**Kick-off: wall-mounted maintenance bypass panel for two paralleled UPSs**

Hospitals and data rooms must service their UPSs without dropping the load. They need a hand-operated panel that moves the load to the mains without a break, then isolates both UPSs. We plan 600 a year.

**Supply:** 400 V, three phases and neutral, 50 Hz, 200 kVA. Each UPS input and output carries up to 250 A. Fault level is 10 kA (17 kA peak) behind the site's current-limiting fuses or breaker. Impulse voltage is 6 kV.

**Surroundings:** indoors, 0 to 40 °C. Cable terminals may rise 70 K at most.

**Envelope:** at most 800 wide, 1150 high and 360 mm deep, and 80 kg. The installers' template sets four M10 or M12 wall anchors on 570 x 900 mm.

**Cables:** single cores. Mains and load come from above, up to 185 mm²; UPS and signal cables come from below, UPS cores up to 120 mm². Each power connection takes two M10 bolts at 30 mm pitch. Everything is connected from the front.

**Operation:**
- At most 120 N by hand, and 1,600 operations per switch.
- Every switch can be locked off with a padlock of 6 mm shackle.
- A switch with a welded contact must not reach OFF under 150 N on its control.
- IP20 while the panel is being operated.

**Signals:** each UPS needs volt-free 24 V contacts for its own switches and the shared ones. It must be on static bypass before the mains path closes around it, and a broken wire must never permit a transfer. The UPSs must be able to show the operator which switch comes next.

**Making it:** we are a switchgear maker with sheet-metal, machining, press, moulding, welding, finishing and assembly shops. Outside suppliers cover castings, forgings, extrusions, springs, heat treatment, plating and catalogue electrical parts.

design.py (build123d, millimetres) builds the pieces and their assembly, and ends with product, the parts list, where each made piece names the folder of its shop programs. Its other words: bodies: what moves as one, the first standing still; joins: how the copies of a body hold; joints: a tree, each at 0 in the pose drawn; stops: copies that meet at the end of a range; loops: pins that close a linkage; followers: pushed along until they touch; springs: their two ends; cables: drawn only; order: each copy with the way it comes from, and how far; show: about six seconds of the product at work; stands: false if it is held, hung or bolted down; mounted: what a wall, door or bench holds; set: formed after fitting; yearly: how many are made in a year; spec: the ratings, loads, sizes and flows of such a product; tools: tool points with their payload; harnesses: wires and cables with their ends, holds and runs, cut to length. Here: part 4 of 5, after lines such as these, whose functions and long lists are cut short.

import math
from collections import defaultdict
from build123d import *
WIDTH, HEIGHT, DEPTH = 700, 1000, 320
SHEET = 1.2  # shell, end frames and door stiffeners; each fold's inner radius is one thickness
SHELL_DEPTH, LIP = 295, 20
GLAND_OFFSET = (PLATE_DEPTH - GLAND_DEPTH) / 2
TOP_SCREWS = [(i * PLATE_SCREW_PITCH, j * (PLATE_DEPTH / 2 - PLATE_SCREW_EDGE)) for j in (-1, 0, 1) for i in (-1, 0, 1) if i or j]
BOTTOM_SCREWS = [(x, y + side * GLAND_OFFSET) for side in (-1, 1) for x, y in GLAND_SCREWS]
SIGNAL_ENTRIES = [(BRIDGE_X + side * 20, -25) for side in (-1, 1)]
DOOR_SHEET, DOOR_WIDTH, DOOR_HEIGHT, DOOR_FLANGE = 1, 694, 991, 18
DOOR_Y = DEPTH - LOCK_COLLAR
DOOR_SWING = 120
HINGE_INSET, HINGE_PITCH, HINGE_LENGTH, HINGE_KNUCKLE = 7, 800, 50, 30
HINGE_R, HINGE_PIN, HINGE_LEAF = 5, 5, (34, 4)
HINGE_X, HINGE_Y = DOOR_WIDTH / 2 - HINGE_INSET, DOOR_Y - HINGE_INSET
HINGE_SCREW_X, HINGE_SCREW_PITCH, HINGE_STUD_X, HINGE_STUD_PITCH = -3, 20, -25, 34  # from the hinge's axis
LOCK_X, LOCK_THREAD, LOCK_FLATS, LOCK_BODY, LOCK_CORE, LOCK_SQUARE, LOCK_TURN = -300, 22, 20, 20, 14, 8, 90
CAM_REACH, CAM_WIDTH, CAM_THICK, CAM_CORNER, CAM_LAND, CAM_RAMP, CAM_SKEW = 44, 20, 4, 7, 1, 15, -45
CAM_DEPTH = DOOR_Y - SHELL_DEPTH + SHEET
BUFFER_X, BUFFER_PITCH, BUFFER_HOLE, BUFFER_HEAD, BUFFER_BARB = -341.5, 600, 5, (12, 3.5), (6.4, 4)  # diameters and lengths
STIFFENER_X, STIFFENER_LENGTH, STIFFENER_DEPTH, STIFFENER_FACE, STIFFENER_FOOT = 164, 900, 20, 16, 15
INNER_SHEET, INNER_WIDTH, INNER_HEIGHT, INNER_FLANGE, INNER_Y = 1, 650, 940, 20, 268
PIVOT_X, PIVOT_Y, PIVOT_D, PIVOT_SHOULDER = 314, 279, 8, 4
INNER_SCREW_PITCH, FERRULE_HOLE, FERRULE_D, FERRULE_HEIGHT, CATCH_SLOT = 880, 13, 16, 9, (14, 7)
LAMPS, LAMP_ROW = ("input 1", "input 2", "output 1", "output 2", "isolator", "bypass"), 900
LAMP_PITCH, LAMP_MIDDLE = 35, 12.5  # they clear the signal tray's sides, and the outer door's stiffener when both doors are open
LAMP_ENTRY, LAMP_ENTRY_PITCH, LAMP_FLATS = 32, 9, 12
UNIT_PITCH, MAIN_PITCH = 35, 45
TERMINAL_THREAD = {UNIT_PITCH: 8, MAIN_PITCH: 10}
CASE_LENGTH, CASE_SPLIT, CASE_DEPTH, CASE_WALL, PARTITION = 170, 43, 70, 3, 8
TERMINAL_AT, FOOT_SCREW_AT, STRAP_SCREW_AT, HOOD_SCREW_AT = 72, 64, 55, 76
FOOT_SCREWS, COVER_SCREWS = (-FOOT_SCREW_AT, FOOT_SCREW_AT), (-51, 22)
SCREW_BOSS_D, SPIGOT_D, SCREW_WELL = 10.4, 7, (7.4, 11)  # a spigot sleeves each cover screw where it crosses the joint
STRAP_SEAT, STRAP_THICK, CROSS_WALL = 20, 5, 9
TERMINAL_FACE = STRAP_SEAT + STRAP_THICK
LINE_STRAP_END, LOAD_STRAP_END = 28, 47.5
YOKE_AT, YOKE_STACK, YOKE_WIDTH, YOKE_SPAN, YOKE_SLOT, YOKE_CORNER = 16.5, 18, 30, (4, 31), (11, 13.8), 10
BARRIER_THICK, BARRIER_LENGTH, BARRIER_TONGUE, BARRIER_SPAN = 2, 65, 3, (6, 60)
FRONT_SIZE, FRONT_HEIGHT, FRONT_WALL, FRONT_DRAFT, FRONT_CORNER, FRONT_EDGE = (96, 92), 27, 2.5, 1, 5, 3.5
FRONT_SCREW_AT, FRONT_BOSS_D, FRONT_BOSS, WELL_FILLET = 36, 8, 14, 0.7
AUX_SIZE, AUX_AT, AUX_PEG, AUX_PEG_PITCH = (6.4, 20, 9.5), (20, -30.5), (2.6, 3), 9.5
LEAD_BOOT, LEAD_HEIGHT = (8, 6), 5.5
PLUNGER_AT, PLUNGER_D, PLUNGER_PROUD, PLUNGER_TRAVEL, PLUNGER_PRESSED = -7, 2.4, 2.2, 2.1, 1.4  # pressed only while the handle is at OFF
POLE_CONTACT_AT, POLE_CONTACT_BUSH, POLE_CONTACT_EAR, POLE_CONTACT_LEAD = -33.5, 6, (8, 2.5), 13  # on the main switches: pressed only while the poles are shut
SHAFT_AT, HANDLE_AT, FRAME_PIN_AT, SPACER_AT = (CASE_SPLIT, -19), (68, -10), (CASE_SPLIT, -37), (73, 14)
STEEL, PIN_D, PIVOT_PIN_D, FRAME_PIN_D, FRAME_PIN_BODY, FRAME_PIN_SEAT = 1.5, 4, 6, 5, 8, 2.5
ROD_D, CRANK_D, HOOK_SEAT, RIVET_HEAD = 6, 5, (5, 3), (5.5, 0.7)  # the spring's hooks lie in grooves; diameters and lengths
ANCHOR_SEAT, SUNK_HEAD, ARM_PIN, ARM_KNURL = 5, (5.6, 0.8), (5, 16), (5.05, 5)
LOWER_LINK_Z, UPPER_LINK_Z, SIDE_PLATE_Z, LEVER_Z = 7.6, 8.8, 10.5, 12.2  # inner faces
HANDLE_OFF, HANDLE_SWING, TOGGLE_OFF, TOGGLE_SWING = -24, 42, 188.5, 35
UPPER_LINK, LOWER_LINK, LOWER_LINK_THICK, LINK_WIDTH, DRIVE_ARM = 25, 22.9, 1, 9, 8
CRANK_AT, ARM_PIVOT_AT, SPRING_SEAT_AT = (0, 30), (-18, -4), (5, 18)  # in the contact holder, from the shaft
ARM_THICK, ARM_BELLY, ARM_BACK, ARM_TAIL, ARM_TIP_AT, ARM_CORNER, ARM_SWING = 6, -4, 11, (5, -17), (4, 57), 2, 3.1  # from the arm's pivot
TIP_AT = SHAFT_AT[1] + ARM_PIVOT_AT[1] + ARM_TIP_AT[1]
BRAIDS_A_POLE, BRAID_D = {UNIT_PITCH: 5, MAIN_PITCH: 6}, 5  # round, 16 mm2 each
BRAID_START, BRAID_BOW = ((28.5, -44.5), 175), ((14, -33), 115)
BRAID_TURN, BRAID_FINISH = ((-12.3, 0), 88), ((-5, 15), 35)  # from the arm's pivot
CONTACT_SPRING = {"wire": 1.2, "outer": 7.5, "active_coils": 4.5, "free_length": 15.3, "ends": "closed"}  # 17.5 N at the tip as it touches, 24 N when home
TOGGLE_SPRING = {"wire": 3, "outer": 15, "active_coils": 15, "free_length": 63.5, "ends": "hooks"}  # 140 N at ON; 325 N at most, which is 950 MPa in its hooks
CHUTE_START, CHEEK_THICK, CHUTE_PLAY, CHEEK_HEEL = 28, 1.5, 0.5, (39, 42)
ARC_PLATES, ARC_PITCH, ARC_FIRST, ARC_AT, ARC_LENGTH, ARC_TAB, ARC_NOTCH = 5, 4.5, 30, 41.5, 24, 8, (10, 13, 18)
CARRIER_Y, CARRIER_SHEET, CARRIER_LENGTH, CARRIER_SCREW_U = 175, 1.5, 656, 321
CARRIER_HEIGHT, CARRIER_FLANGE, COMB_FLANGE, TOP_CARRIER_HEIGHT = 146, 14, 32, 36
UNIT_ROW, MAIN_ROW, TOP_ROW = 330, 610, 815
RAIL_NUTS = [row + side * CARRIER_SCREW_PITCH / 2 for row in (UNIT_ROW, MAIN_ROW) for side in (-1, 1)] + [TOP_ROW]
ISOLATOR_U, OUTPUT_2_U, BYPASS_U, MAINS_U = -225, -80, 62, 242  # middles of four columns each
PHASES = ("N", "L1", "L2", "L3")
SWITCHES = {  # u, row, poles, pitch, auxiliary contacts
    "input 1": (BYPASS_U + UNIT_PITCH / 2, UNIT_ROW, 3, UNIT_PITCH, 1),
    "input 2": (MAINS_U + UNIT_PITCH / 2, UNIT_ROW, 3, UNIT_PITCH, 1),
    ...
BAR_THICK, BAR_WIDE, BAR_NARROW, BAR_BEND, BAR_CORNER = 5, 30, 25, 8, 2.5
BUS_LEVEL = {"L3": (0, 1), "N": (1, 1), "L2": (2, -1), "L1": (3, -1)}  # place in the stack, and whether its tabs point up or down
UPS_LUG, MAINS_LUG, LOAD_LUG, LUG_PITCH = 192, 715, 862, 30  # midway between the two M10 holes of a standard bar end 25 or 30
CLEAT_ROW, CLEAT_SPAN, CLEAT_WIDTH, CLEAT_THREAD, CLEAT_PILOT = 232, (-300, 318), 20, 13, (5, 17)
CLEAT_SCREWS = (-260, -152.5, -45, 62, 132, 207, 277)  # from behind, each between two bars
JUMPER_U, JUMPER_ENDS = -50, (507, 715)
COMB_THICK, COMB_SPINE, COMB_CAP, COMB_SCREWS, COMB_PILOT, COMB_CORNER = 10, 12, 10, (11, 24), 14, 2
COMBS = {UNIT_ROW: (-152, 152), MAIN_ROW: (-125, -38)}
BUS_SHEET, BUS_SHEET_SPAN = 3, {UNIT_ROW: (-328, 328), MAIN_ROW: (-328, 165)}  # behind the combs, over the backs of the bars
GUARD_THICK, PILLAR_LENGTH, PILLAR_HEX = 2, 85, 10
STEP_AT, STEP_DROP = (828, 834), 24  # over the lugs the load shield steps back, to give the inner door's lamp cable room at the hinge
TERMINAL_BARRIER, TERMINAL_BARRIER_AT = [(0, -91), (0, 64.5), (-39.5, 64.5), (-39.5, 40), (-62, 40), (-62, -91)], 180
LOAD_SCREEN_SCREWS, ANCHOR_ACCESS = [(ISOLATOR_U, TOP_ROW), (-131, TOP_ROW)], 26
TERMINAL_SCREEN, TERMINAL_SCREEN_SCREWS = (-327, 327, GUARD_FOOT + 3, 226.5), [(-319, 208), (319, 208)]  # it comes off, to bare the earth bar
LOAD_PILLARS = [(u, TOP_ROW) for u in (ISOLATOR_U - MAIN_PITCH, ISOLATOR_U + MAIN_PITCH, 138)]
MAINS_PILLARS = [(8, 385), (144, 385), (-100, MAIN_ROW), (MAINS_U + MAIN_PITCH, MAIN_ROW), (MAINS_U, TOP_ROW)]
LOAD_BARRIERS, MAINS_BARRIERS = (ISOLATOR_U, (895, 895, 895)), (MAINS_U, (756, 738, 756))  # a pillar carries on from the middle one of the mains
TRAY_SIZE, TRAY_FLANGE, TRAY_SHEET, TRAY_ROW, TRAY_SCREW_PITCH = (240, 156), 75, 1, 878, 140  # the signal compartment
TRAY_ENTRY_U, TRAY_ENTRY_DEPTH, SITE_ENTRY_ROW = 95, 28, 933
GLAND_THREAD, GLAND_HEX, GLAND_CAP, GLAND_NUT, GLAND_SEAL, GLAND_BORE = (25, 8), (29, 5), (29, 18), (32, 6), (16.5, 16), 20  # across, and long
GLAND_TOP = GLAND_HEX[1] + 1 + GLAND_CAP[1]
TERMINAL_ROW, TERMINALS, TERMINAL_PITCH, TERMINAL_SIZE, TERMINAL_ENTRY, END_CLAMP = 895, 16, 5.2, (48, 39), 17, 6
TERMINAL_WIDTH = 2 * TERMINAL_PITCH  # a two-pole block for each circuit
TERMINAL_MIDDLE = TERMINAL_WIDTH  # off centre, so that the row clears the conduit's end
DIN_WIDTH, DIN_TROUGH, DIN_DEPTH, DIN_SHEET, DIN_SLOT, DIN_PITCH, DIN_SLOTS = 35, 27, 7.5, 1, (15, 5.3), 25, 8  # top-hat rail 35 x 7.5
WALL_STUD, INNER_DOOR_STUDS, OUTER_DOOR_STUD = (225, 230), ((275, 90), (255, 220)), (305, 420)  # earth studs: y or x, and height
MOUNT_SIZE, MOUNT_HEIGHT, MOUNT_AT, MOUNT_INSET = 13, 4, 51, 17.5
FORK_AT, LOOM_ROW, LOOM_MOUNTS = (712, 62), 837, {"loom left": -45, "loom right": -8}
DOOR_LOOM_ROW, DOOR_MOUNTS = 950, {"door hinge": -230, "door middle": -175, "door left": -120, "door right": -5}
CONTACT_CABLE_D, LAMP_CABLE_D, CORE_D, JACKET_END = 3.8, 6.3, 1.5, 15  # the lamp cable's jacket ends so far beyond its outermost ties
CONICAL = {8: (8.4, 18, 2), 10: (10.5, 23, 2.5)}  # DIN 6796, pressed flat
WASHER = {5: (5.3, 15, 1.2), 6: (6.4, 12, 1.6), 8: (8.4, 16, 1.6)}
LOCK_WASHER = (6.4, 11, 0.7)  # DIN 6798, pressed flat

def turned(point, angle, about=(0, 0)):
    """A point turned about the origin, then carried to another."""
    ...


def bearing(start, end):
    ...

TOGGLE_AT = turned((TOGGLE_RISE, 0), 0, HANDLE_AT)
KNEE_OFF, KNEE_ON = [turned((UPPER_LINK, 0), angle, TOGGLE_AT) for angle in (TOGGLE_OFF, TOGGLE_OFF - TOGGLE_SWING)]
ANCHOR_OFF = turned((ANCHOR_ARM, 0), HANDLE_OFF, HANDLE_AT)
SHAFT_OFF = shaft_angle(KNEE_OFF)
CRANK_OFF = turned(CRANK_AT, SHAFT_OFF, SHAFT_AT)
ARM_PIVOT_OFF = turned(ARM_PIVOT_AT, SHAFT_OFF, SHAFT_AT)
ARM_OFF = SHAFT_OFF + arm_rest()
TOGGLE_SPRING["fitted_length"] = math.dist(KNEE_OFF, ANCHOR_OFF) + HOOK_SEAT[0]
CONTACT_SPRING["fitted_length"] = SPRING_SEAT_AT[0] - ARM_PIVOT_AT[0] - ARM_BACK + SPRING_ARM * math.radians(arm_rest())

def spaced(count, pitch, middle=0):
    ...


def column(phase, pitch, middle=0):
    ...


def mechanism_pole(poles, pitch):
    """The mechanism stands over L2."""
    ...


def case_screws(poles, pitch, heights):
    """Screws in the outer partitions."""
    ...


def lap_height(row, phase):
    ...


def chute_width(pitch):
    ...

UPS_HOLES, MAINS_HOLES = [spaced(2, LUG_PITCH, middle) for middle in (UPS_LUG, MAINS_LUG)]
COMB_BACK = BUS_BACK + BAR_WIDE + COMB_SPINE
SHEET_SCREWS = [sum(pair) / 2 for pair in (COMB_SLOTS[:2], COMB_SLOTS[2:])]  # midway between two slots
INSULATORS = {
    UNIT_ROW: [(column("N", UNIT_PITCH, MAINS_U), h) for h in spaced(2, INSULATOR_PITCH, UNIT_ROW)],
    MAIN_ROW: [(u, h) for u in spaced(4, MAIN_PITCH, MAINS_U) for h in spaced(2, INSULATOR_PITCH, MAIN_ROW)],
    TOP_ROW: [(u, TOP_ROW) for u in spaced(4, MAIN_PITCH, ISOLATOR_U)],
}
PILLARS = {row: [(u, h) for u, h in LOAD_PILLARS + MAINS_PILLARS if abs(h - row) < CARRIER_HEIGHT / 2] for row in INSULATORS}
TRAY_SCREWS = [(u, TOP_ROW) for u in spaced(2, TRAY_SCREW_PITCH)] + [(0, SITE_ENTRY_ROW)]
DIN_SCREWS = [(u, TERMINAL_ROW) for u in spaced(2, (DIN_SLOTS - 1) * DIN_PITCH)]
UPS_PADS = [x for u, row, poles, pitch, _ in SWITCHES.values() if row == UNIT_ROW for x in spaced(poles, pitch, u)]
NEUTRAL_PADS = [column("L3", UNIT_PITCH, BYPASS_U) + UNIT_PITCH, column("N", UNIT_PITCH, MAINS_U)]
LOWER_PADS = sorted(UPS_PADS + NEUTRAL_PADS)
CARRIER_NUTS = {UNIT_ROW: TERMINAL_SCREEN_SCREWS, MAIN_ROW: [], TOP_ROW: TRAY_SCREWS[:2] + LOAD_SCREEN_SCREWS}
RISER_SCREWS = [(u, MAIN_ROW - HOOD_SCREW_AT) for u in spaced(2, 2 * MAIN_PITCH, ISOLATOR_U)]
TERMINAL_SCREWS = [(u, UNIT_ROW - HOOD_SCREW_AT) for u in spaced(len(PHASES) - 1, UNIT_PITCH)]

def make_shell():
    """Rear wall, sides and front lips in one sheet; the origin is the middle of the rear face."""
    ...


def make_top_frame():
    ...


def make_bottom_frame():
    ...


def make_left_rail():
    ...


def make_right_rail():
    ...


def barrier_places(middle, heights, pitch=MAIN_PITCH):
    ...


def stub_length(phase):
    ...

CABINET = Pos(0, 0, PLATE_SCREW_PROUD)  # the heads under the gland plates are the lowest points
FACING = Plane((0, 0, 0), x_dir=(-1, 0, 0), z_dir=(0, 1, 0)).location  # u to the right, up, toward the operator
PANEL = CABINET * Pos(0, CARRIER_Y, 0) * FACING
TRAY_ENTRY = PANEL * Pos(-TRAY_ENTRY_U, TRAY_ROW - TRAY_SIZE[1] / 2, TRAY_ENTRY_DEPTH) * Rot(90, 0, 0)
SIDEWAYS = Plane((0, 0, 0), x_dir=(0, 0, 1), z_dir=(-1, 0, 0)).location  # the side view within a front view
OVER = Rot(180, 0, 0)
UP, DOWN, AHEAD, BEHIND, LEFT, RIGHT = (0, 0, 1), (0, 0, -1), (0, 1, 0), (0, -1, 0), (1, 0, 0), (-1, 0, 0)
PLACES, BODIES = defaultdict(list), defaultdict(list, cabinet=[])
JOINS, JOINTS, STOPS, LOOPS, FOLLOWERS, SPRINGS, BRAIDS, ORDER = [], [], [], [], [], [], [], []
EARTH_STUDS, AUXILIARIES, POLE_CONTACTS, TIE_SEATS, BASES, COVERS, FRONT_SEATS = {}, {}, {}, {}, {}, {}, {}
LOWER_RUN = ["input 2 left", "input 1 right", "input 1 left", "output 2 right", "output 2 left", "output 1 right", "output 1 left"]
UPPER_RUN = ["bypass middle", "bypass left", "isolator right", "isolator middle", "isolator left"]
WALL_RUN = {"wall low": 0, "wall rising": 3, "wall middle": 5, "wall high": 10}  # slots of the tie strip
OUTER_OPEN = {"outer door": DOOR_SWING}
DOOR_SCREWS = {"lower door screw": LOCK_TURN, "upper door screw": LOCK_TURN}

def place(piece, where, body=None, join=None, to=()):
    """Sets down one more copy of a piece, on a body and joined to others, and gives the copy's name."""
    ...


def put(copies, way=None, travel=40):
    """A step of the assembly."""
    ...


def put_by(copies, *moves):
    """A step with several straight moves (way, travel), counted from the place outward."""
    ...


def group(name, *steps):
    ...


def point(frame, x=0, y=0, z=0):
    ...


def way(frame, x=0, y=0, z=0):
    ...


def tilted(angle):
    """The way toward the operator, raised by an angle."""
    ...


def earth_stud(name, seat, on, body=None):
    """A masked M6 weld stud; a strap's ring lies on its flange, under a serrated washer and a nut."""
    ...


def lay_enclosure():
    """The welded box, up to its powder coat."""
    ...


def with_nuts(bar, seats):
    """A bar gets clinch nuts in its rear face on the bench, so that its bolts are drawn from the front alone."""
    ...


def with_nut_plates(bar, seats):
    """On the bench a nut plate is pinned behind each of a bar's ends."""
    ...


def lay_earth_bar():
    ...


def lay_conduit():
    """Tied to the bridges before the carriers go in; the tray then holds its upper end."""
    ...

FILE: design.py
def lay_signal_tray():
    """It gets its gland, rail and terminals on the bench, goes over the conduit's end, and is screwed to the upper carrier and its stay."""
    box = place("Signal tray", PANEL * Pos(0, TRAY_ROW))
    nuts = [place("Clinch nut M5", PANEL * Pos(u, h) * OVER, None, "press", [box]) for u, h in DIN_SCREWS]
    gland = [put(place("Cable gland", TRAY_ENTRY), DOWN), put_by(place("Gland nut", TRAY_ENTRY * Pos(0, 0, -TRAY_SHEET) * Rot(0, 0, 30) * OVER), (UP, 15), (AHEAD, 80))]
    seat = PANEL * Pos(0, TERMINAL_ROW, TRAY_SHEET)
    rail = place("Terminal rail", seat)
    screws = [place("Screw M5x10", PANEL * Pos(u, h, TRAY_SHEET + DIN_SHEET)) for u, h in DIN_SCREWS]
    blocks = [place("Terminal block", seat * Pos(u, 0, DIN_DEPTH), None, "snap", [rail]) for u in spaced(TERMINALS, TERMINAL_WIDTH, TERMINAL_MIDDLE)]
    clamps = [place("End clamp", seat * Pos(u, 0, DIN_DEPTH), None, "snap", [rail]) for u in spaced(2, TERMINALS * TERMINAL_WIDTH + END_CLAMP, TERMINAL_MIDDLE)]
    mounts = [tie_mount(name, PANEL * Pos(u, LOOM_ROW, TRAY_SHEET), box) for name, u in LOOM_MOUNTS.items()]
    steps = [put(box), put(nuts, BEHIND), *gland, *[put(part, AHEAD, 80) for part in (rail, screws, blocks[::2], blocks[1::2], clamps + mounts)]]
    fixings = [place("Screw M5x10", PANEL * Pos(u, h, TRAY_SHEET)) for u, h in TRAY_SCREWS]
    ORDER.extend([group("signal tray", *steps), put("@signal tray", AHEAD, 160), put(fixings, AHEAD, 140)])


def bolted(seats, thread, length):
    """The steps for bolts with conical washers, from the front."""
    washers = [place(f"Conical washer M{thread}", seat) for seat in seats]
    return put(washers, AHEAD, 120), put([place(f"Bolt M{thread}x{length}", seat * Pos(0, 0, CONICAL[thread][2])) for seat in seats], AHEAD, 140)


def lay_carrier(name, row):
    """A carrier gets its nuts, insulators, pillars, combs, bus sheet, cleat and screen on the bench, and is screwed to the rails."""
    channel = place(name, PANEL * Pos(0, row))
    back = Pos(0, 0, -CARRIER_SHEET) * OVER
    feet = [PANEL * Pos(u + x, row + y) for u, own, poles, pitch, _ in SWITCHES.values() if own == row for x, y in case_screws(poles, pitch, FOOT_SCREWS)]
    nuts = [place("Clinch nut M4", foot * back, None, "press", [channel]) for foot in feet]
    nuts += [place("Clinch nut M5", PANEL * Pos(u, h) * back, None, "press", [channel]) for u, h in CARRIER_NUTS[row]]
    steps = [put(channel), put(nuts, BEHIND)]
    for u, h in INSULATORS[row]:
        middle = PANEL * Pos(u, h, TERMINAL_FACE / 2) * Rot(0, 0, 30)
        body = place("Insulator", middle)
        inserts = [place("Insulator insert", middle * Rot(turn, 0, 0) * Pos(0, 0, TERMINAL_FACE / 2)) for turn in (0, 180)]
        JOINS.extend([body, insert, "overmould"] for insert in inserts)
        steps += [group(body, put(inserts), put(body, AHEAD)), put("@" + body, AHEAD)]
    steps.append(put([place("Screw M6x8", PANEL * Pos(u, h) * back) for u, h in INSULATORS[row]], BEHIND))
    steps.append(put([place("Shield pillar", PANEL * Pos(u, h)) for u, h in PILLARS[row]], AHEAD))
    steps.append(put([place("Screw M5x10", PANEL * Pos(u, h) * back) for u, h in PILLARS[row]], BEHIND))
    if row in COMBS:
        flange = row + CARRIER_HEIGHT / 2
        steps.append(put([place("Bar comb", PANEL * Pos(u + COMB_THICK / 2, flange) * SIDEWAYS) for u in COMBS[row]], UP))
        steps.append(put([place("Tapping screw 4.2x13", PANEL * Pos(u, flange - CARRIER_SHEET, -d) * Rot(90, 0, 0)) for u in COMBS[row] for d in COMB_SCREWS], DOWN))
        rear = PANEL * Pos(0, flange, -COMB_BACK - BUS_SHEET)
        steps.append(put(place("Lower bus sheet" if row == UNIT_ROW else "Upper bus sheet", rear), BEHIND))
        steps.append(put([place("Tapping screw 4.2x13", rear * Pos(u, y) * OVER) for u in COMBS[row] for y in SHEET_SCREWS], BEHIND))
    if row == UNIT_ROW:
        steps.append(put(place("Terminal cleat", PANEL * Pos(0, CLEAT_ROW)), AHEAD))
        steps.append(put([place("Screw M6x12", PANEL * Pos(u, CLEAT_ROW) * back) for u in CLEAT_SCREWS], BEHIND))
    for piece, own, fixings, way_in in (("Terminal screen", UNIT_ROW, TERMINAL_SCREEN_SCREWS, DOWN), ("Load screen", TOP_ROW, LOAD_SCREEN_SCREWS, UP)):
        if own == row:
            seats = [PANEL * Pos(*at, GUARD_THICK) for at in fixings]
            steps += [put(place(piece, seats[0] * Rot(0, 180, 0)), way_in), put([place("Screw M5x10", seat) for seat in seats], AHEAD)]
    screws = [place("Screw M5x10", PANEL * Pos(side * CARRIER_SCREW_U, h)) for side in (-1, 1) for h in RAIL_NUTS if abs(h - row) < CARRIER_HEIGHT / 2]
    ORDER.extend([group(name, *steps), put("@" + name, AHEAD, 180), put(screws, AHEAD, 140)])


def lay_pole(name, side, frame_size, pitch, number):
    """A contact arm with its tip, braid and strap, sprung and pinned in its holder; side is the pole's middle plane."""
    body, shaft = f"{name} arm {number}", f"{name} shaft"
    rotor, pivot = side * Pos(*SHAFT_AT) * Rot(0, 0, SHAFT_OFF), side * Pos(*ARM_PIVOT_OFF) * Rot(0, 0, ARM_OFF)
    floor = side * SIDEWAYS.inverse()
    arm = place("Contact arm", pivot * Pos(0, 0, -ARM_THICK / 2), body)
    tip = place("Moving tip", pivot * Pos(*ARM_TIP_AT) * Rot(0, -90, 0), body, "solder", [arm])  # silver-brazed
    arm_end = place(f"{frame_size} braid saddle", pivot, body, "weld", [arm])
    strap_end = place(f"{frame_size} braid foot", side * Pos(STRAP_SEAT, -LOAD_STRAP_END))
    load = place(f"{frame_size} braid strap", floor * Pos(0, 0, STRAP_SEAT) * Rot(0, 0, 180), None, "weld", [strap_end])  # resistance-welded
    line = place(f"{frame_size} contact strap", floor * Pos(0, 0, STRAP_SEAT))
    fixed = place("Fixed tip", floor * Pos(0, TIP_AT, TERMINAL_FACE), None, "solder", [line])  # silver-brazed
    holder = place("Contact holder", rotor, shaft)
    pin = place("Arm pin", pivot * Pos(0, 0, -ARM_PIN[1] / 2), body, "press", [arm])
    seat = rotor * Pos(*SPRING_SEAT_AT) * Rot(0, -90, 0)
    spring = place("Contact spring", seat, shaft)
    JOINTS.append({"name": body, "type": "hinge", "on": shaft, "moves": body, "at": point(pivot), "axis": LEFT, "range": [-ARM_SWING, 0]})
    FOLLOWERS.append({"joint": body, "between": [tip, fixed], "toward": 1})
    SPRINGS.append({"copy": spring, "from": [shaft, point(seat)], "to": [body, point(seat, z=CONTACT_SPRING["fitted_length"])]})
    for z in spaced(BRAIDS_A_POLE[pitch], BRAID_D):
        course = (("cabinet", side, BRAID_START), ("cabinet", side, BRAID_BOW), (body, pivot, BRAID_TURN), (body, pivot, BRAID_FINISH))
        through = [[on, point(frame, *at, z), way(frame, *turned((1, 0), angle))] for on, frame, (at, angle) in course]
        BRAIDS.append({"d": BRAID_D, "finish": "copper", "through": through})
    moving = group(body, put(arm), put(tip, BEHIND), put(arm_end, BEHIND), put(spring, tilted(SHAFT_OFF)), put(holder, tilted(SHAFT_OFF)), put(pin, LEFT))
    return holder, moving, group(line, put(line), put(fixed, AHEAD)), group(load, put(load), put(strap_end, AHEAD))


def lay_chute(side, frame_size, pitch):
    cheeks = [place("Chute cheek", side * Pos(0, 0, z)) for z in (-chute_width(pitch) / 2, chute_width(pitch) / 2 - CHEEK_THICK)]
    floor = side * SIDEWAYS.inverse()
    plates = [place(f"{frame_size} arc plate", floor * Pos(0, ARC_AT, ARC_FIRST + k * ARC_PITCH), None, "press", cheeks) for k in range(ARC_PLATES)]
    return group(cheeks[0], put(cheeks[0]), put(plates, LEFT), put(cheeks[1], LEFT))


def lay_mechanism(name, side, base, frame_size, kind, poles, pitch):
    """The poles on their shaft with the toggle, built aside; side is the switch's middle plane."""
    handle, toggle, lower, shaft = [f"{name} {body}" for body in ("handle", "toggle", "link", "shaft")]
    middle = side * Pos(0, 0, -mechanism_pole(poles, pitch))
    rotor = side * Pos(*SHAFT_AT) * Rot(0, 0, SHAFT_OFF)
    lever_at = middle * Pos(*HANDLE_AT) * Rot(0, 0, HANDLE_OFF)
    toggle_at = middle * Pos(*TOGGLE_AT) * Rot(0, 0, TOGGLE_OFF)
    knee = middle * Pos(*KNEE_OFF)
    holders, moving, lines, loads = zip(*[lay_pole(name, side * Pos(0, 0, -u), frame_size, pitch, k + 1) for k, u in enumerate(spaced(poles, pitch))])
    bar = place(f"{kind} switch shaft", rotor, shaft, "glue", holders)
    sleeves = [place(f"{frame_size} shaft sleeve", rotor * Pos(0, 0, -u), shaft, "glue", [bar]) for u in spaced(poles - 1, pitch)]
    plates = [place(piece, middle * Pos(0, 0, z)) for piece, z in (("Side plate", SIDE_PLATE_Z), ("Right side plate", -SIDE_PLATE_Z - STEEL))]
    ties = [place(f"{frame_size} frame pin", middle * Pos(*FRAME_PIN_AT), None, "press", plates), place("Frame spacer", middle * Pos(*SPACER_AT), None, "stake", plates)]
    JOINS.append([ties[0], base, "press"])  # tight in its seat between base and cover
    pivots, uppers, rivets, lowers = [], [], [], []
    for plate, flank in zip(plates, (Location(), OVER)):
        pivots.append(place("Lever pivot", lever_at * flank * Pos(0, 0, SIDE_PLATE_Z + STEEL) * OVER, None, "stake", [plate]))
        uppers.append(place("Upper link", toggle_at * flank * Pos(0, 0, UPPER_LINK_Z), toggle))
        rivets.append([place("Link rivet", toggle_at * flank * Pos(x, 0, UPPER_LINK_Z + STEEL) * OVER, toggle, "stake", uppers[-1:]) for x in (0, DRIVE_ARM)])
        lowers.append(place("Lower link", knee * Rot(0, 0, bearing(KNEE_OFF, CRANK_OFF)) * flank * Pos(0, 0, LOWER_LINK_Z), lower))
    crank_pin = place("Crank pin", middle * Pos(*CRANK_OFF), lower, "stake", lowers)
    toggle_pin = place("Toggle pin", knee, toggle, "press", uppers)
    levers = [place("Lever plate", lever_at * Pos(0, 0, z), handle) for z in (LEVER_Z, -LEVER_Z - STEEL)]
    anchor = place("Anchor pin", middle * Pos(*ANCHOR_OFF), handle, "press", levers)
    grip = place("Handle", lever_at * SIDEWAYS.inverse(), handle, "press", levers)
    hook = knee * Rot(0, 0, bearing(KNEE_OFF, ANCHOR_OFF)) * Pos(-HOOK_SEAT[0] / 2, 0) * Rot(0, 90, 0)
    spring = place("Toggle spring", hook, handle)

    JOINTS[-poles:-poles] = [
        {"name": name, "type": "hinge", "on": "cabinet", "moves": handle, "at": point(lever_at), "axis": LEFT, "range": [0, HANDLE_SWING]},
        {"name": toggle, "type": "hinge", "on": "cabinet", "moves": toggle, "at": point(toggle_at), "axis": RIGHT, "range": [0, TOGGLE_SWING], "after": {name: HANDLE_SWING}},
        {"name": lower, "type": "hinge", "on": toggle, "moves": lower, "at": point(knee), "axis": LEFT},
        {"name": shaft, "type": "hinge", "on": "cabinet", "moves": shaft, "at": point(rotor), "axis": LEFT},
    ]
    LOOPS.append({"between": [lower, shaft], "at": point(middle, *CRANK_OFF), "axis": LEFT})
    STOPS.extend({"joint": name, "at": at, "between": [levers[0], rivets[0][0]]} for at in (0, HANDLE_SWING))
    STOPS.extend({"joint": toggle, "at": at, "between": [toggle_pin, plates[0]]} for at in (0, TOGGLE_SWING))
    SPRINGS.append({"copy": spring, "from": [toggle, point(hook)], "to": [handle, point(hook, z=TOGGLE_SPRING["fitted_length"])]})

    riveted = [group(upper, put(upper), put(pair, flank)) for upper, pair, flank in zip(uppers, rivets, (LEFT, RIGHT))]
    riveted += [group(plate, put(plate), put(pivot, flank)) for plate, pivot, flank in zip(plates, pivots, (LEFT, RIGHT))]
    threaded = []
    for k, pole in enumerate(moving):
        parts = ["@" + pole["group"]]
        if k == poles - 2:
            riveted.append(group(crank_pin, put(lowers[0]), *[put(part, RIGHT) for part in (crank_pin, *parts, toggle_pin, spring, lowers[1])]))
            parts = ["@" + plates[0], "@" + uppers[0], "@" + crank_pin, ties, "@" + uppers[1], "@" + plates[1]]
        threaded += [put(part, RIGHT, 160) for part in parts + sleeves[k : k + 1]]
    steps = [put(bar), *moving, *riveted, *threaded, put(anchor, LEFT, 60)]
    steps += [put(lever, flank, 60) for lever, flank in zip(levers, (LEFT, RIGHT))]
    lowered = [put(["@" + part["group"] for part in straps], AHEAD, 60) for straps in (lines, loads)]
    lowered[1]["put"].append(f"@{name} mechanism")  # the braid straps hang on the arms, and go in with them
    return grip, holders, [*lines, *loads, group(f"{name} mechanism", *steps), *lowered]


def lay_switch(name):
    """A whole switch-disconnector, built on the bench and screwed to its carrier."""
    u, row, poles, pitch, contacts = SWITCHES[name]
    frame_size = "Unit" if pitch == UNIT_PITCH else "Main"
    kind = "Main" if pitch == MAIN_PITCH else name.split()[0].title()
    seat, thread = PANEL * Pos(u, row), TERMINAL_THREAD[pitch]
    top = seat * Pos(mechanism_pole(poles, pitch), HANDLE_AT[1], CASE_DEPTH)
    ends = [(x, side) for x in spaced(poles, pitch) for side in (-1, 1)]
    base, cover = place(f"{kind} switch base", seat), place(f"{kind} switch cover", seat)
    nuts = [place(f"Nut M{thread}", seat * Pos(x, side * TERMINAL_AT, STRAP_SEAT) * Rot(0, 0, 30) * OVER) for x, side in ends]
    grip, holders, inner_steps = lay_mechanism(name, seat * SIDEWAYS, base, frame_size, kind, poles, pitch)
    yokes = [place("Yoke", seat * Pos(x, YOKE_AT + YOKE_STACK / 2) * Rot(90, 0, 0), None, "glue", [base]) for x in spaced(poles, pitch)]
    steps = [put(base), put(yokes, BEHIND), put(nuts, AHEAD, 70), *inner_steps]
    steps.append(put([place("Tapping screw 4.2x16", seat * Pos(x, side * STRAP_SCREW_AT, TERMINAL_FACE)) for x, side in ends], AHEAD, 120))
    for x in spaced(poles, pitch):
        chute = lay_chute(seat * Pos(x, 0) * SIDEWAYS, frame_size, pitch)
        steps += [chute, put("@" + chute["group"], AHEAD, 120)]
    steps.append(put(cover, AHEAD, 120))
    steps.append(put([place("Tapping screw 3.5x25", seat * Pos(x, y, CASE_DEPTH - SCREW_WELL[1])) for x, y in case_screws(poles, pitch, COVER_SCREWS)], AHEAD, 100))
    for number, side in zip(range(1, contacts + 1), (-1, 1) if poles == len(PHASES) else (1, -1)):
        at, body = top * Pos(side * AUX_AT[0], AUX_AT[1]), f"{name} auxiliary {number}"
        case = place("Auxiliary switch", at, None, "press", [cover])
        plunger = place("Auxiliary plunger", at * Pos(0, PLUNGER_AT, AUX_SIZE[2] - PLUNGER_PRESSED), body)
        stroke = [-PLUNGER_PRESSED, round(PLUNGER_TRAVEL - PLUNGER_PRESSED, 1)]
        JOINTS.append({"name": body, "type": "slide", "on": "cabinet", "moves": body, "at": point(at, 0, PLUNGER_AT, AUX_SIZE[2]), "axis": BEHIND, "range": stroke})
        FOLLOWERS.append({"joint": body, "between": [plunger, grip], "toward": -1})
        AUXILIARIES[name, number] = (case, at)
        steps.append(put([case, plunger], AHEAD, 80))
    if pitch == MAIN_PITCH:
        at, body = seat * Pos(column("N", pitch), POLE_CONTACT_AT, CASE_DEPTH), f"{name} pole contact"
        case, plunger = place("Pole contact", at), place("Pole plunger", at, body)
        JOINTS.append({"name": body, "type": "slide", "on": "cabinet", "moves": body, "at": point(at), "axis": AHEAD, "range": [0, PLUNGER_TRAVEL]})
        FOLLOWERS.append({"joint": body, "between": [plunger, holders[0]], "toward": -1})
        POLE_CONTACTS[name] = (case, at)
        steps += [put([case, plunger], AHEAD, 80), put(place("Tapping screw 3.5x13", at * Pos(pitch / 2, 0, POLE_CONTACT_EAR[1])), AHEAD, 80)]
    steps.append(put(grip, tilted(HANDLE_OFF), 60))
    feet = [place("Screw M4x75", seat * Pos(x, y, CASE_DEPTH)) for x, y in case_screws(poles, pitch, FOOT_SCREWS)]
    ORDER.extend([group(name, *steps), put("@" + name, AHEAD, 140), put(feet, AHEAD, 140)])
    BASES[name], COVERS[name], FRONT_SEATS[name] = base, cover, top


def lay_copper():
    """Bus bars into their combs, then what laps them and the switches' terminals."""
    face = PANEL * Pos(0, 0, TERMINAL_FACE)
    buses = (("Input bus bar", UNIT_ROW, UNIT_PITCH, BYPASS_U, MAINS_U), ("Output bus bar", UNIT_ROW, UNIT_PITCH, ISOLATOR_U, OUTPUT_2_U), ("Load bus bar", MAIN_ROW, MAIN_PITCH, ISOLATOR_U, BYPASS_U))
    laps = []
    for piece, row, pitch, *ends in buses:
        stack = []
        for phase in PHASES:
            seat = face * Pos(column(phase, pitch, sum(ends) / 2), lap_height(row, phase))
            bar = place(piece, seat * Rot(0, 0, 90 - 90 * BUS_LEVEL[phase][1]))
            tabs = [face * Pos(column(phase, pitch, end), lap_height(row, phase)) for end in ends]
            ORDER.append(with_nuts(bar, [tab * Pos(0, 0, -BAR_THICK) for tab in tabs]))
            stack.append("@" + bar)
            laps += [tab * Pos(0, 0, BAR_THICK) for tab in tabs]
        ORDER.append(put(stack, AHEAD, 160))  # the four bars interleave, and slide in together
    links, pads = [], {}
    for phase in PHASES:
        lap, neutral, low = lap_height(UNIT_ROW, phase), phase == "N", stub_length(phase) == stub_length("L3")
        length = "Short" if low else "Long"
        for piece, u, h in (
            (f"Riser {phase}", column(phase, UNIT_PITCH, ISOLATOR_U), lap),
            ("Bypass neutral riser" if neutral else f"Riser {phase}", column(phase, UNIT_PITCH, BYPASS_U), lap),
            (f"{length} output stub", column(phase, UNIT_PITCH, OUTPUT_2_U), UNIT_ROW + TERMINAL_AT),
            ("Bypass neutral stub" if neutral else f"{length} bypass stub", column(phase, MAIN_PITCH, BYPASS_U), MAIN_ROW + TERMINAL_AT),
        ):
            links.append(place(piece, face * Pos(u, h)))
        mains = place("Neutral bar" if neutral else f"Mains bar {phase}", face * Pos(column(phase, UNIT_PITCH, MAINS_U), lap))
        load = place("Low lap load bar" if low else "High lap load bar", face * Pos(column(phase, MAIN_PITCH, ISOLATOR_U), MAIN_ROW + TERMINAL_AT))
        pads[mains] = [(column(phase, MAIN_PITCH, MAINS_U), MAINS_LUG)] + [(u, UPS_LUG) for u in NEUTRAL_PADS if neutral]
        pads[load] = [(column(phase, MAIN_PITCH, ISOLATOR_U), LOAD_LUG)]
    poles = {size: [(x, row) for u, row, count, pitch, _ in SWITCHES.values() if pitch == size for x in spaced(count, pitch, u)] for size in TERMINAL_THREAD}
    pads |= {place("UPS terminal bar", face * Pos(u, UPS_HOLES[0])): [(u, UPS_LUG)] for u in UPS_PADS}
    ORDER.extend(with_nut_plates(bar, [face * Pos(*at) for at in ends]) for bar, ends in pads.items())
    ORDER.append(put(["@" + bar for bar in pads], AHEAD, 120))
    for bar, h in zip(("Bypass neutral riser-1", "Bypass neutral stub-1"), JUMPER_ENDS):
        links.remove(bar)
        ORDER.extend([with_nuts(bar, [face * Pos(JUMPER_U, h)]), put("@" + bar, AHEAD, 120)])
    ORDER.append(put(links, AHEAD, 120))
    front = face * Pos(0, 0, BAR_THICK)
    terminals = {pitch: [front * Pos(u, row + side * TERMINAL_AT) for u, row in own for side in (-1, 1)] for pitch, own in poles.items()}
    ORDER.extend([*bolted(terminals[UNIT_PITCH], 8, 20), put([place("Lug bolt", seat) for seat in terminals[MAIN_PITCH]], AHEAD, 140)])
    ORDER.append(put([place("Screw M6x12", front * Pos(u, h)) for posts in INSULATORS.values() for u, h in posts], AHEAD, 120))
    ORDER.append(put([place("Screw M6x16", front * Pos(u, CLEAT_ROW)) for u in LOWER_PADS], AHEAD, 120))
    ORDER.extend(bolted(laps, 8, 20))
    ORDER.append(put(place("Neutral jumper", front * Pos(JUMPER_U, JUMPER_ENDS[0])), AHEAD, 120))
    ORDER.extend(bolted([front * Pos(JUMPER_U, h, BAR_THICK) for h in JUMPER_ENDS], 8, 20))
    ORDER.append(put([place("Lug bolt", front * Pos(u, h)) for ends in pads.values() for u, middle in ends for h in spaced(2, LUG_PITCH, middle)], AHEAD, 140))


def lay_guards():
    """Barriers over every vent, the covers that are screwed to the switches' ends, and the two shields."""
    barriers = []
    for name, (u, row, poles, pitch, _) in SWITCHES.items():
        barriers += [place("Phase barrier", PANEL * Pos(x + BARRIER_THICK / 2, row) * SIDEWAYS, None, "press", [BASES[name]]) for x in spaced(poles - 1, pitch, u)]
    top = PANEL * Pos(0, 0, CASE_DEPTH)
    ORDER.extend([put(barriers, AHEAD, 130), put(place("Riser cover", top * Pos(*RISER_SCREWS[0])), AHEAD, 130)])
    for first in LOWER_PADS[:: len(PHASES)]:
        gaps = [first + (k + 0.5) * UNIT_PITCH for k in range(len(PHASES) - 1)]
        cover = place("Terminal cover", top * Pos(gaps[0], TERMINAL_SCREWS[0][1]))
        fins = [place("Terminal barrier", top * Pos(u + BARRIER_THICK / 2, TERMINAL_BARRIER_AT) * SIDEWAYS, None, "glue", [cover]) for u in gaps]
        ORDER.extend([group(cover, put(cover), put(fins, BEHIND, 80)), put("@" + cover, AHEAD, 130)])
    holes = RISER_SCREWS + [(u + x, row + y) for u, row, poles, pitch, _ in SWITCHES.values() if row == UNIT_ROW for x, y in case_screws(poles, pitch, [-HOOD_SCREW_AT])]
    ORDER.append(put([place("Tapping screw 3.5x13", top * Pos(u, h, GUARD_THICK)) for u, h in holes], AHEAD, 80))
    for piece, pillars, fin, row, drop in (("Load shield", LOAD_PILLARS, "Load barrier", LOAD_BARRIERS, STEP_DROP), ("Mains shield", MAINS_PILLARS, "Lug barrier", MAINS_BARRIERS, 0)):
        shield = place(piece, PANEL * Pos(*pillars[0], PILLAR_LENGTH))
        seats = [PANEL * Pos(u + BARRIER_THICK / 2, h, PILLAR_LENGTH - drop) * SIDEWAYS for u, h in barrier_places(*row)]
        fins = [place(fin, seat, None, "glue", [shield]) for seat in seats]
        screws = [place("Screw M5x10", PANEL * Pos(*at, PILLAR_LENGTH + GUARD_THICK)) for at in pillars]
        ORDER.extend([group(piece, put(shield), put(fins, BEHIND, 90)), put("@" + piece, AHEAD, 130), put(screws, AHEAD, 80)])


def tie_mount(name, seat, on, body=None):
    TIE_SEATS[name] = (place("Tie mount", seat, body, "glue", [on]), seat * Pos(0, 0, MOUNT_HEIGHT))
    return TIE_SEATS[name][0]


def lay_cover_mounts():
    """Behind the inner door the signal cables run over the switches' covers, well clear of the bars."""
    mounts = []
    for name, (u, row, poles, pitch, _) in SWITCHES.items():
        for end, x in zip((f"{name} left", f"{name} right", f"{name} middle"), [*spaced(2, poles * pitch - 2 * MOUNT_INSET, u), u - 2 * MOUNT_INSET]):
            if end in LOWER_RUN + UPPER_RUN:
                mounts.append(tie_mount(end, PANEL * Pos(x, row + MOUNT_AT, CASE_DEPTH), COVERS[name]))
    ORDER.append(put(mounts, AHEAD, 80))


def lay_switch_fronts():
    """They go on over the auxiliary contacts' leads, once these are tied down."""
    ORDER.extend(put_by(place("Switch front", top), (AHEAD, 1.2), (tilted(HANDLE_OFF), 80)) for top in FRONT_SEATS.values())
    seats = [top * Pos(x, 0, FRONT_BOSS + FRONT_WALL) for top in FRONT_SEATS.values() for x in spaced(2, 2 * FRONT_SCREW_AT)]
    ORDER.append(put([place("Tapping screw 3.5x13", seat) for seat in seats], AHEAD, 60))

def lay_inner_door():
    body = "inner door"
    seat = CABINET * Pos(0, INNER_Y, HEIGHT / 2) * FACING
    door = place("Inner door", seat, body)
    behind, before = [seat * Pos(-x, h - HEIGHT / 2) for x, h in INNER_DOOR_STUDS]
    steps, catches = [put(door)], []
    for rear, front in zip(earth_stud("inner door rear", behind * OVER, door, body), earth_stud("inner door front", before * Pos(0, 0, INNER_SHEET), door, body)):
        steps += [put(rear, BEHIND), put(front, AHEAD)]
    holes = [seat * Pos(u, LAMP_ROW - HEIGHT / 2) for u in spaced(len(LAMPS), LAMP_PITCH, LAMP_MIDDLE)]
    steps.append(put([place("Pilot lamp", hole * Pos(0, 0, INNER_SHEET), body) for hole in holes], AHEAD, 60))
    steps.append(put([place("Lamp nut", hole * OVER, body) for hole in holes], BEHIND, 60))
    steps.append(put([tie_mount(name, seat * Pos(u, DOOR_LOOM_ROW - HEIGHT / 2) * OVER, door, body) for name, u in DOOR_MOUNTS.items()], BEHIND))
    for name, h in zip(DOOR_SCREWS, spaced(2, INNER_SCREW_PITCH)):
        at = seat * Pos(PIVOT_X, h, INNER_SHEET)
        halves = [place("Screw ferrule", at, body, "press", [door]), place("Captive screw", at, name)]
        catches.append(put(halves, AHEAD) | {"turn": {"at": point(at), "axis": AHEAD, "angle": LOCK_TURN}})
        JOINTS.append({"name": name, "type": "hinge", "on": body, "moves": name, "at": point(at), "axis": AHEAD, "range": [0, LOCK_TURN], "after": OUTER_OPEN, "holds_by": halves})
    lands = [CABINET * Pos(PIVOT_X, PIVOT_Y, HEIGHT / 2 + side * (INNER_HEIGHT / 2 + WASHER[8][2])) * Rot(90 + 90 * side, 0, 0) for side in (-1, 1)]
    washers = [place("Nylon washer M8", land) for land in lands]
    pivots = [place("Door pivot", land) for land in lands]
    ORDER.extend([group(body, *steps), put("@" + body, AHEAD, 80), put(washers, AHEAD)])
    ORDER.extend(put_by(pivot, (way, 20), (AHEAD, 40)) for pivot, way in zip(pivots, (UP, DOWN)))
    ORDER.extend(catches)
    JOINTS.insert(-2, {"name": body, "type": "hinge", "on": "cabinet", "moves": body, "at": point(lands[0]), "axis": DOWN, "range": [0, DOOR_SWING], "after": OUTER_OPEN | DOOR_SCREWS})
    STOPS.extend([{"joint": body, "at": 0, "between": [door, "Catch bracket-1"]}, {"joint": body, "at": DOOR_SWING, "between": [door, "Door buffer-3"]}])


def lay_outer_door():
    body = "outer door"
    door = place("Outer door", CABINET * Pos(0, DOOR_Y, HEIGHT / 2) * Rot(90, 0, 0), body)
    axes = [CABINET * Pos(HINGE_X, HINGE_Y, h) for h in spaced(2, HINGE_PITCH, HEIGHT / 2)]
    posts, leaves = [place("Hinge post", axis) for axis in axes], [place("Hinge leaf", axis, body) for axis in axes]
    seats = [axis * Pos(HINGE_STUD_X, HINGE_INSET - DOOR_SHEET, z) * Rot(90, 0, 0) for axis in axes for z in spaced(2, HINGE_STUD_PITCH)]
    studs = [place("Weld stud M5", seat, body, "weld", [door]) for seat in seats]
    bond, *hardware = earth_stud(body, CABINET * Pos(OUTER_DOOR_STUD[0], DOOR_Y - DOOR_SHEET, OUTER_DOOR_STUD[1]) * Rot(90, 0, 0), door, body)
    washers = [place("Wide washer M5", seat * Pos(0, 0, HINGE_LEAF[1]), body) for seat in seats]
    nuts = [place("Nut M5", seat * Pos(0, 0, HINGE_LEAF[1] + WASHER[5][2]), body) for seat in seats]
    screws = [place("Screw M5x10", axis * Pos(HINGE_SCREW_X, SHELL_DEPTH - SHEET - HINGE_Y, z) * Rot(90, 0, 0)) for axis in axes for z in spaced(2, HINGE_SCREW_PITCH)]
    lock = CABINET * Pos(LOCK_X, DOOR_Y, HEIGHT / 2) * FACING
    tail = lock * Pos(0, 0, -CAM_DEPTH - CAM_THICK)
    housing, insert = place("Lock housing", lock, body), place("Lock insert", lock, "lock")
    behind = [
        place("Lock nut", lock * Pos(0, 0, -DOOR_SHEET) * OVER, body),
        place("Lock cam", tail, "lock"),
        place("Washer M6", tail * OVER, "lock"),
        place("Screw M6x12", tail * OVER * Pos(0, 0, WASHER[6][2]), "lock"),
    ]
    buffers = [place("Door buffer", CABINET * Pos(BUFFER_X, SHELL_DEPTH, h) * FACING, None, "snap", ["Shell-1"]) for h in spaced(2, BUFFER_PITCH, HEIGHT / 2)]
    faces = [CABINET * Pos(side * STIFFENER_X, DOOR_Y - DOOR_SHEET - STIFFENER_DEPTH, HEIGHT / 2) * Rot(90, 0, 90 + 90 * side) for side in (-1, 1)]
    stiffeners = [place("Door stiffener", face, body, "weld", [door]) for face in faces]  # spot welds
    rests = [place("Door buffer", faces[0] * Pos(0, y), body, "snap", stiffeners[:1]) for y in spaced(2, BUFFER_PITCH)]  # the open inner door lands on these
    hinges = [put(halves, BEHIND) for halves in zip(posts, leaves)]
    steps = [put(door), put([*stiffeners, *studs, bond], BEHIND), *hinges, put(washers, BEHIND), put(nuts + rests, BEHIND), put([housing, insert], AHEAD), *[put(copy, BEHIND) for copy in behind + hardware]]
    ORDER.extend([put(buffers, AHEAD), group(body, *steps), put_by("@" + body, (LEFT, 14), (AHEAD, 60))])
    ORDER.extend(put_by(screw, (BEHIND, 50), (way, rise), (RIGHT, 30), (way, 140)) for screw, way, rise in zip(screws, (DOWN, DOWN, UP, UP), (70, 90, 90, 70)))
    JOINTS.append({"name": body, "type": "hinge", "on": "cabinet", "moves": body, "at": point(axes[0]), "axis": DOWN, "range": [0, DOOR_SWING], "after": {"lock": LOCK_TURN}})
    JOINTS.append({"name": "lock", "type": "hinge", "on": body, "moves": "lock", "at": point(lock), "axis": AHEAD, "range": [0, LOCK_TURN], "holds_by": [housing, insert]})
    STOPS.extend([{"joint": body, "at": 0, "between": [door, buffers[0]]}, {"joint": body, "at": DOOR_SWING, "between": [leaves[0], posts[0]]}])
    STOPS.extend({"joint": "lock", "at": at, "between": [insert, housing]} for at in (0, LOCK_TURN))


def bonding_screws(seats, way_in):
    """Serrated washers cut through a plate's powder, and earth it by its screws and the frame's bare nuts."""
    washers = [place("Lock washer M6", seat) for seat in seats]
    return put(washers, way_in), put([place("Screw M6x12", seat * Pos(0, 0, LOCK_WASHER[2])) for seat in seats], way_in)


def lay_plates():
    bottom, top = CABINET * Pos(0, SHELL_DEPTH / 2, 0), CABINET * Pos(0, SHELL_DEPTH / 2, HEIGHT) * Rot(0, 180, 0)
    rear = place("Rear gland plate", bottom * Pos(0, -GLAND_OFFSET))
    grommets = [place("Blind grommet", bottom * Pos(x, y - GLAND_OFFSET), None, "snap", [rear]) for x, y in SIGNAL_ENTRIES]
    ORDER.extend([
        put([rear, place("Front gland plate", bottom * Pos(0, GLAND_OFFSET))], DOWN),
        put(grommets, DOWN),
        *bonding_screws([bottom * Pos(x, y) * OVER for x, y in BOTTOM_SCREWS], DOWN),
        put(place("Top plate", top), UP),
        *bonding_screws([top * Pos(x, y) * OVER for x, y in TOP_SCREWS], UP),
    ])


lay_enclosure()
lay_earth_bar()
lay_conduit()
for carrier_name, carrier_row in (("Lower carrier", UNIT_ROW), ("Middle carrier", MAIN_ROW), ("Upper carrier", TOP_ROW)):
    lay_carrier(carrier_name, carrier_row)
for switch_name in SWITCHES:
    lay_switch(switch_name)
lay_copper()
lay_signal_tray()
lay_cover_mounts()
lay_switch_fronts()
lay_guards()
lay_inner_door()
lay_outer_door()
lay_plates()


# ================================================================ Wiring
# Mains, 400 V 289 A, comes in at the top to the mains bars; the load leaves at the top from the load bars.
# Each UPS's input and output, 400 V 250 A, end on the terminal bars under its two switches. Site cables are not part of the panel.
# Each UPS feeds 24 V 0.1 A to four dry contacts: its own input and output switch, the isolator and the bypass switch,
# whose open loop forces it to static bypass. Blocks X1 to X4 serve UPS 1, and X5 to X8 UPS 2.
# Each of these loops is closed only within 2 degrees of OFF, where a handle can't get while a pole is shut. A broken core reads as "not off".
# X9 and X10, 24 V 0.1 A from the UPSs, are closed only while the isolator's or the bypass's contact shaft is home. A broken core reads as "not shut".
# On X11 to X16 the UPSs light a lamp, 24 V 0.02 A, for each switch that these loops prove safe to move next.
# Wherever these circuits pass the 400 V copper they run in sheathed cable.
CONTACTS = [(ups, *contact) for ups in (1, 2) for contact in ((f"input {ups}", 1), (f"output {ups}", 1), ("isolator", ups), ("bypass", ups))]
LEAD_BEND, LEAD_LENGTHS = 13, (71, 68, 87, 48, 71, 68, 41, 88)  # from the notch in each switch front to the first tie
CORE_COLOURS = ("white", "brown", "green", "yellow", "grey", "pink", "blue", "red", "black", "violet", "grey-pink", "red-blue")  # DIN 47100
CONTACT_PINS = ((1, "COM"), (2, "NO"))
POLE_LEADS = {"isolator": (86, "isolator middle"), "bypass": (86, "bypass left")}  # free length and first tie
TRUNK = [  # holds in turn; between two that aren't in line stands the free length
    [*LOWER_RUN, 102, "wall low", "wall rising", "wall middle", 94, "isolator left", "isolator middle", "isolator right", 92, "fork", 86, "gland", 94, *LOOM_MOUNTS, "J1"],
    ["bypass middle", "bypass left", 116, "fork"],
    ["isolator left", 100, "wall high", 325, "door hinge", "door middle", "door left", "J2", "door right"],
]
ARCH_RISE, ARCHES = 7, [(f"output {ups} right", f"output {ups} left") for ups in (1, 2)]  # a lead passes under the trunk here
BUNDLES = {name: [CONTACT_CABLE_D] * (k // 2 + 1) for k, name in enumerate(LOWER_RUN)}  # what each tie holds
BUNDLES |= dict.fromkeys(WALL_RUN, BUNDLES[LOWER_RUN[-1]]) | dict.fromkeys(["wall high", "loom right", *DOOR_MOUNTS], [LAMP_CABLE_D])
BUNDLES |= {name: [CONTACT_CABLE_D] * count + [LAMP_CABLE_D] for name, count in (("isolator left", 4), ("isolator middle", 5), ("isolator right", 7), ("loom left", 6))}
BUNDLES |= {"bypass middle": [CONTACT_CABLE_D] * 2, "bypass left": [CONTACT_CABLE_D] * 3, "door right": [CORE_D] * len(LAMPS)}


def signal_harness():
    holds = {name: {"tie": copy, "at": point(seat, z=0.6 * math.hypot(*BUNDLES[name]) + 0.6), "along": way(seat, x=1)} for name, (copy, seat) in TIE_SEATS.items()}
    holds["gland"] = {"by": "Cable gland-1", "at": point(TRAY_ENTRY, z=GLAND_TOP - GLAND_SEAL[1] / 2), "along": UP}
    holds["fork"] = {"at": point(PANEL, -TRAY_ENTRY_U, *FORK_AT), "along": UP}
    on_door = {"after": "@inner door"}
    for name in DOOR_MOUNTS:
        holds[name] |= on_door
    ends = {end: {"by": "strip", "at": list(Vector(holds[tie]["at"]) + Vector(RIGHT) * JACKET_END), "along": RIGHT} for end, tie in (("J1", "loom right"), ("J2", "door left"))}
    ends["J2"] |= on_door | {"body": "inner door"}
    for k, seat in enumerate(PLACES["Terminal block"], 1):  # these ferrules are crimped once the cables are through the gland
        ends[f"X{k}"] = {"on": f"Terminal block-{k}", "by": "ferrule", "at": point(seat, 0, -TERMINAL_SIZE[0] / 2, TERMINAL_ENTRY), "out": DOWN, "row": RIGHT, "pitch": TERMINAL_PITCH, "fitted_in_place": True}
    runs, cables, cores, wires = [], [], [], []

    def run(start, end, slack):
        return [start, round(math.dist(*[(holds | ends)[name]["at"] for name in (start, end)]) + slack, 1), end]

    for via in TRUNK:
        runs.append(via[:1])
        for last, step in zip(via, via[1:]):
            if (last, step) in ARCHES:
                middle = (Vector(holds[last]["at"]) + Vector(holds[step]["at"])) / 2
                runs[-1] += [run(last, step, 1.5)[1], list(middle + Vector(AHEAD) * ARCH_RISE), step]
            else:
                runs[-1] += run(last, step, 0.3)[1:] if isinstance(last, str) and isinstance(step, str) else [step]
    for k, (ups, name, number) in enumerate(CONTACTS, 1):
        case, seat = AUXILIARIES[name, number]
        boot, notch = AUX_SIZE[1] / 2 + LEAD_BOOT[0], FRONT_SIZE[1] / 2 - AUX_AT[1]
        ends[f"S{k}"] = {"on": case, "by": "lead", "at": point(seat, 0, boot, LEAD_HEIGHT), "out": UP, "row": RIGHT, "pitch": CORE_D}
        side, tie = {"isolator": (1, "isolator right"), "bypass": (-1, "bypass middle")}.get(name, (-1, f"{name} left"))
        course = [point(seat, 0, notch, LEAD_HEIGHT), point(seat, side * LEAD_BEND, notch + LEAD_BEND, LEAD_HEIGHT + CONTACT_CABLE_D)]
        runs += [[f"S{k}", notch - boot + LEAD_LENGTHS[k - 1], *course, tie], run("gland" if ups == 1 else "loom left", f"X{k}", 7)]
        pair = [[f"UPS{ups}_{name.split()[0].upper()}_{role}", str(pin), str(pin), CORE_COLOURS[pin - 1], 0.1] for pin, role in CONTACT_PINS]
        cables.append({"kind": "2x0.25 flex cable", "d": CONTACT_CABLE_D, "from": f"S{k}", "to": f"X{k}", "cores": pair})
    for k, (name, (case, seat)) in enumerate(POLE_CONTACTS.items(), len(CONTACTS) + 1):
        ends[f"S{k}"] = {"on": case, "by": "lead", "at": point(seat, POLE_CONTACT_LEAD, AUX_SIZE[0] / 2 + LEAD_BOOT[0], LEAD_HEIGHT), "out": UP, "row": RIGHT, "pitch": CORE_D}
        runs += [[f"S{k}", *POLE_LEADS[name]], run("loom left", f"X{k}", 7)]
        pair = [[f"{name.upper()}_SHUT_{role}", str(pin), str(pin), CORE_COLOURS[pin - 1], 0.1] for pin, role in CONTACT_PINS]
        cables.append({"kind": "2x0.25 flex cable", "d": CONTACT_CABLE_D, "from": f"S{k}", "to": f"X{k}", "cores": pair})
    for k, (name, seat) in enumerate(zip(LAMPS, PLACES["Pilot lamp"]), 1):
        lamp, block = f"H{k}", f"X{TERMINALS - len(LAMPS) + k}"
        ends[lamp] = {"on": f"Pilot lamp-{k}", "by": "ferrule", "at": point(seat, 0, LAMP_FLATS / 2, -LAMP_ENTRY), "out": UP, "row": RIGHT, "pitch": LAMP_ENTRY_PITCH} | on_door
        runs += [run(lamp, "J2" if k <= len(LAMPS) / 2 else "door right", 8), run("J1", block, 5)]
        for pin, role in ((1, "FEED"), (2, "RETURN")):
            net, core, colour = f"LAMP_{name.replace(' ', '').upper()}_{role}", str(len(cores) + 1), CORE_COLOURS[len(cores)]
            cores.append([net, core, core, colour, 0.02])
            wires += [[net, f"{jacket}.{core}", f"{end}.{pin}", f"0.14 mm2 {colour} flex", 0.02] for jacket, end in (("J1", block), ("J2", lamp))]
    cables.append({"kind": "12x0.14 flex cable", "d": LAMP_CABLE_D, "from": "J1", "to": "J2", "cores": cores})
    return {"name": "Signals", "after": TIE_SEATS[LOWER_RUN[0]][0], "ends": ends, "holds": holds, "runs": runs, "cables": cables, "wires": wires}


def earth_strap(name, after, start, end, *run):
    """start and end: a stud, and the way the wire leaves it."""
    ends = {}
    for label, (at, out) in zip("ab", (start, end)):
        stud, flange = EARTH_STUDS[at]
        ends[label] = {"on": stud, "by": "ring M6", "at": point(flange), "out": out, "row": way(flange, z=1)}
    return {"name": name, "after": after, "ends": ends, "runs": [["a", *run, "b"]], "wires": [["PE", "a.1", "b.1", "6 mm2 green-yellow flex"]]}


HARNESSES = [
    signal_harness(),
    earth_strap("Inner door strap", "@inner door", ("side wall", DOWN), ("inner door rear", UP), 183),
    earth_strap("Outer door strap", "@outer door", ("inner door front", UP), ("outer door", DOWN), 238),
]


def copies(piece, shape):
    return [where * shape for where in PLACES[piece]]


if __name__ == "__main__":
    assembly = Compound(children=[
        *copies("Shell", make_shell()),  # Shell
        *copies("Top frame", make_top_frame()),  # Top frame
        *copies("Bottom frame", make_bottom_frame()),  # Bottom frame
        *copies("Left rail", make_left_rail()),  # Left rail
        *copies("Right rail", make_right_rail()),  # Right rail
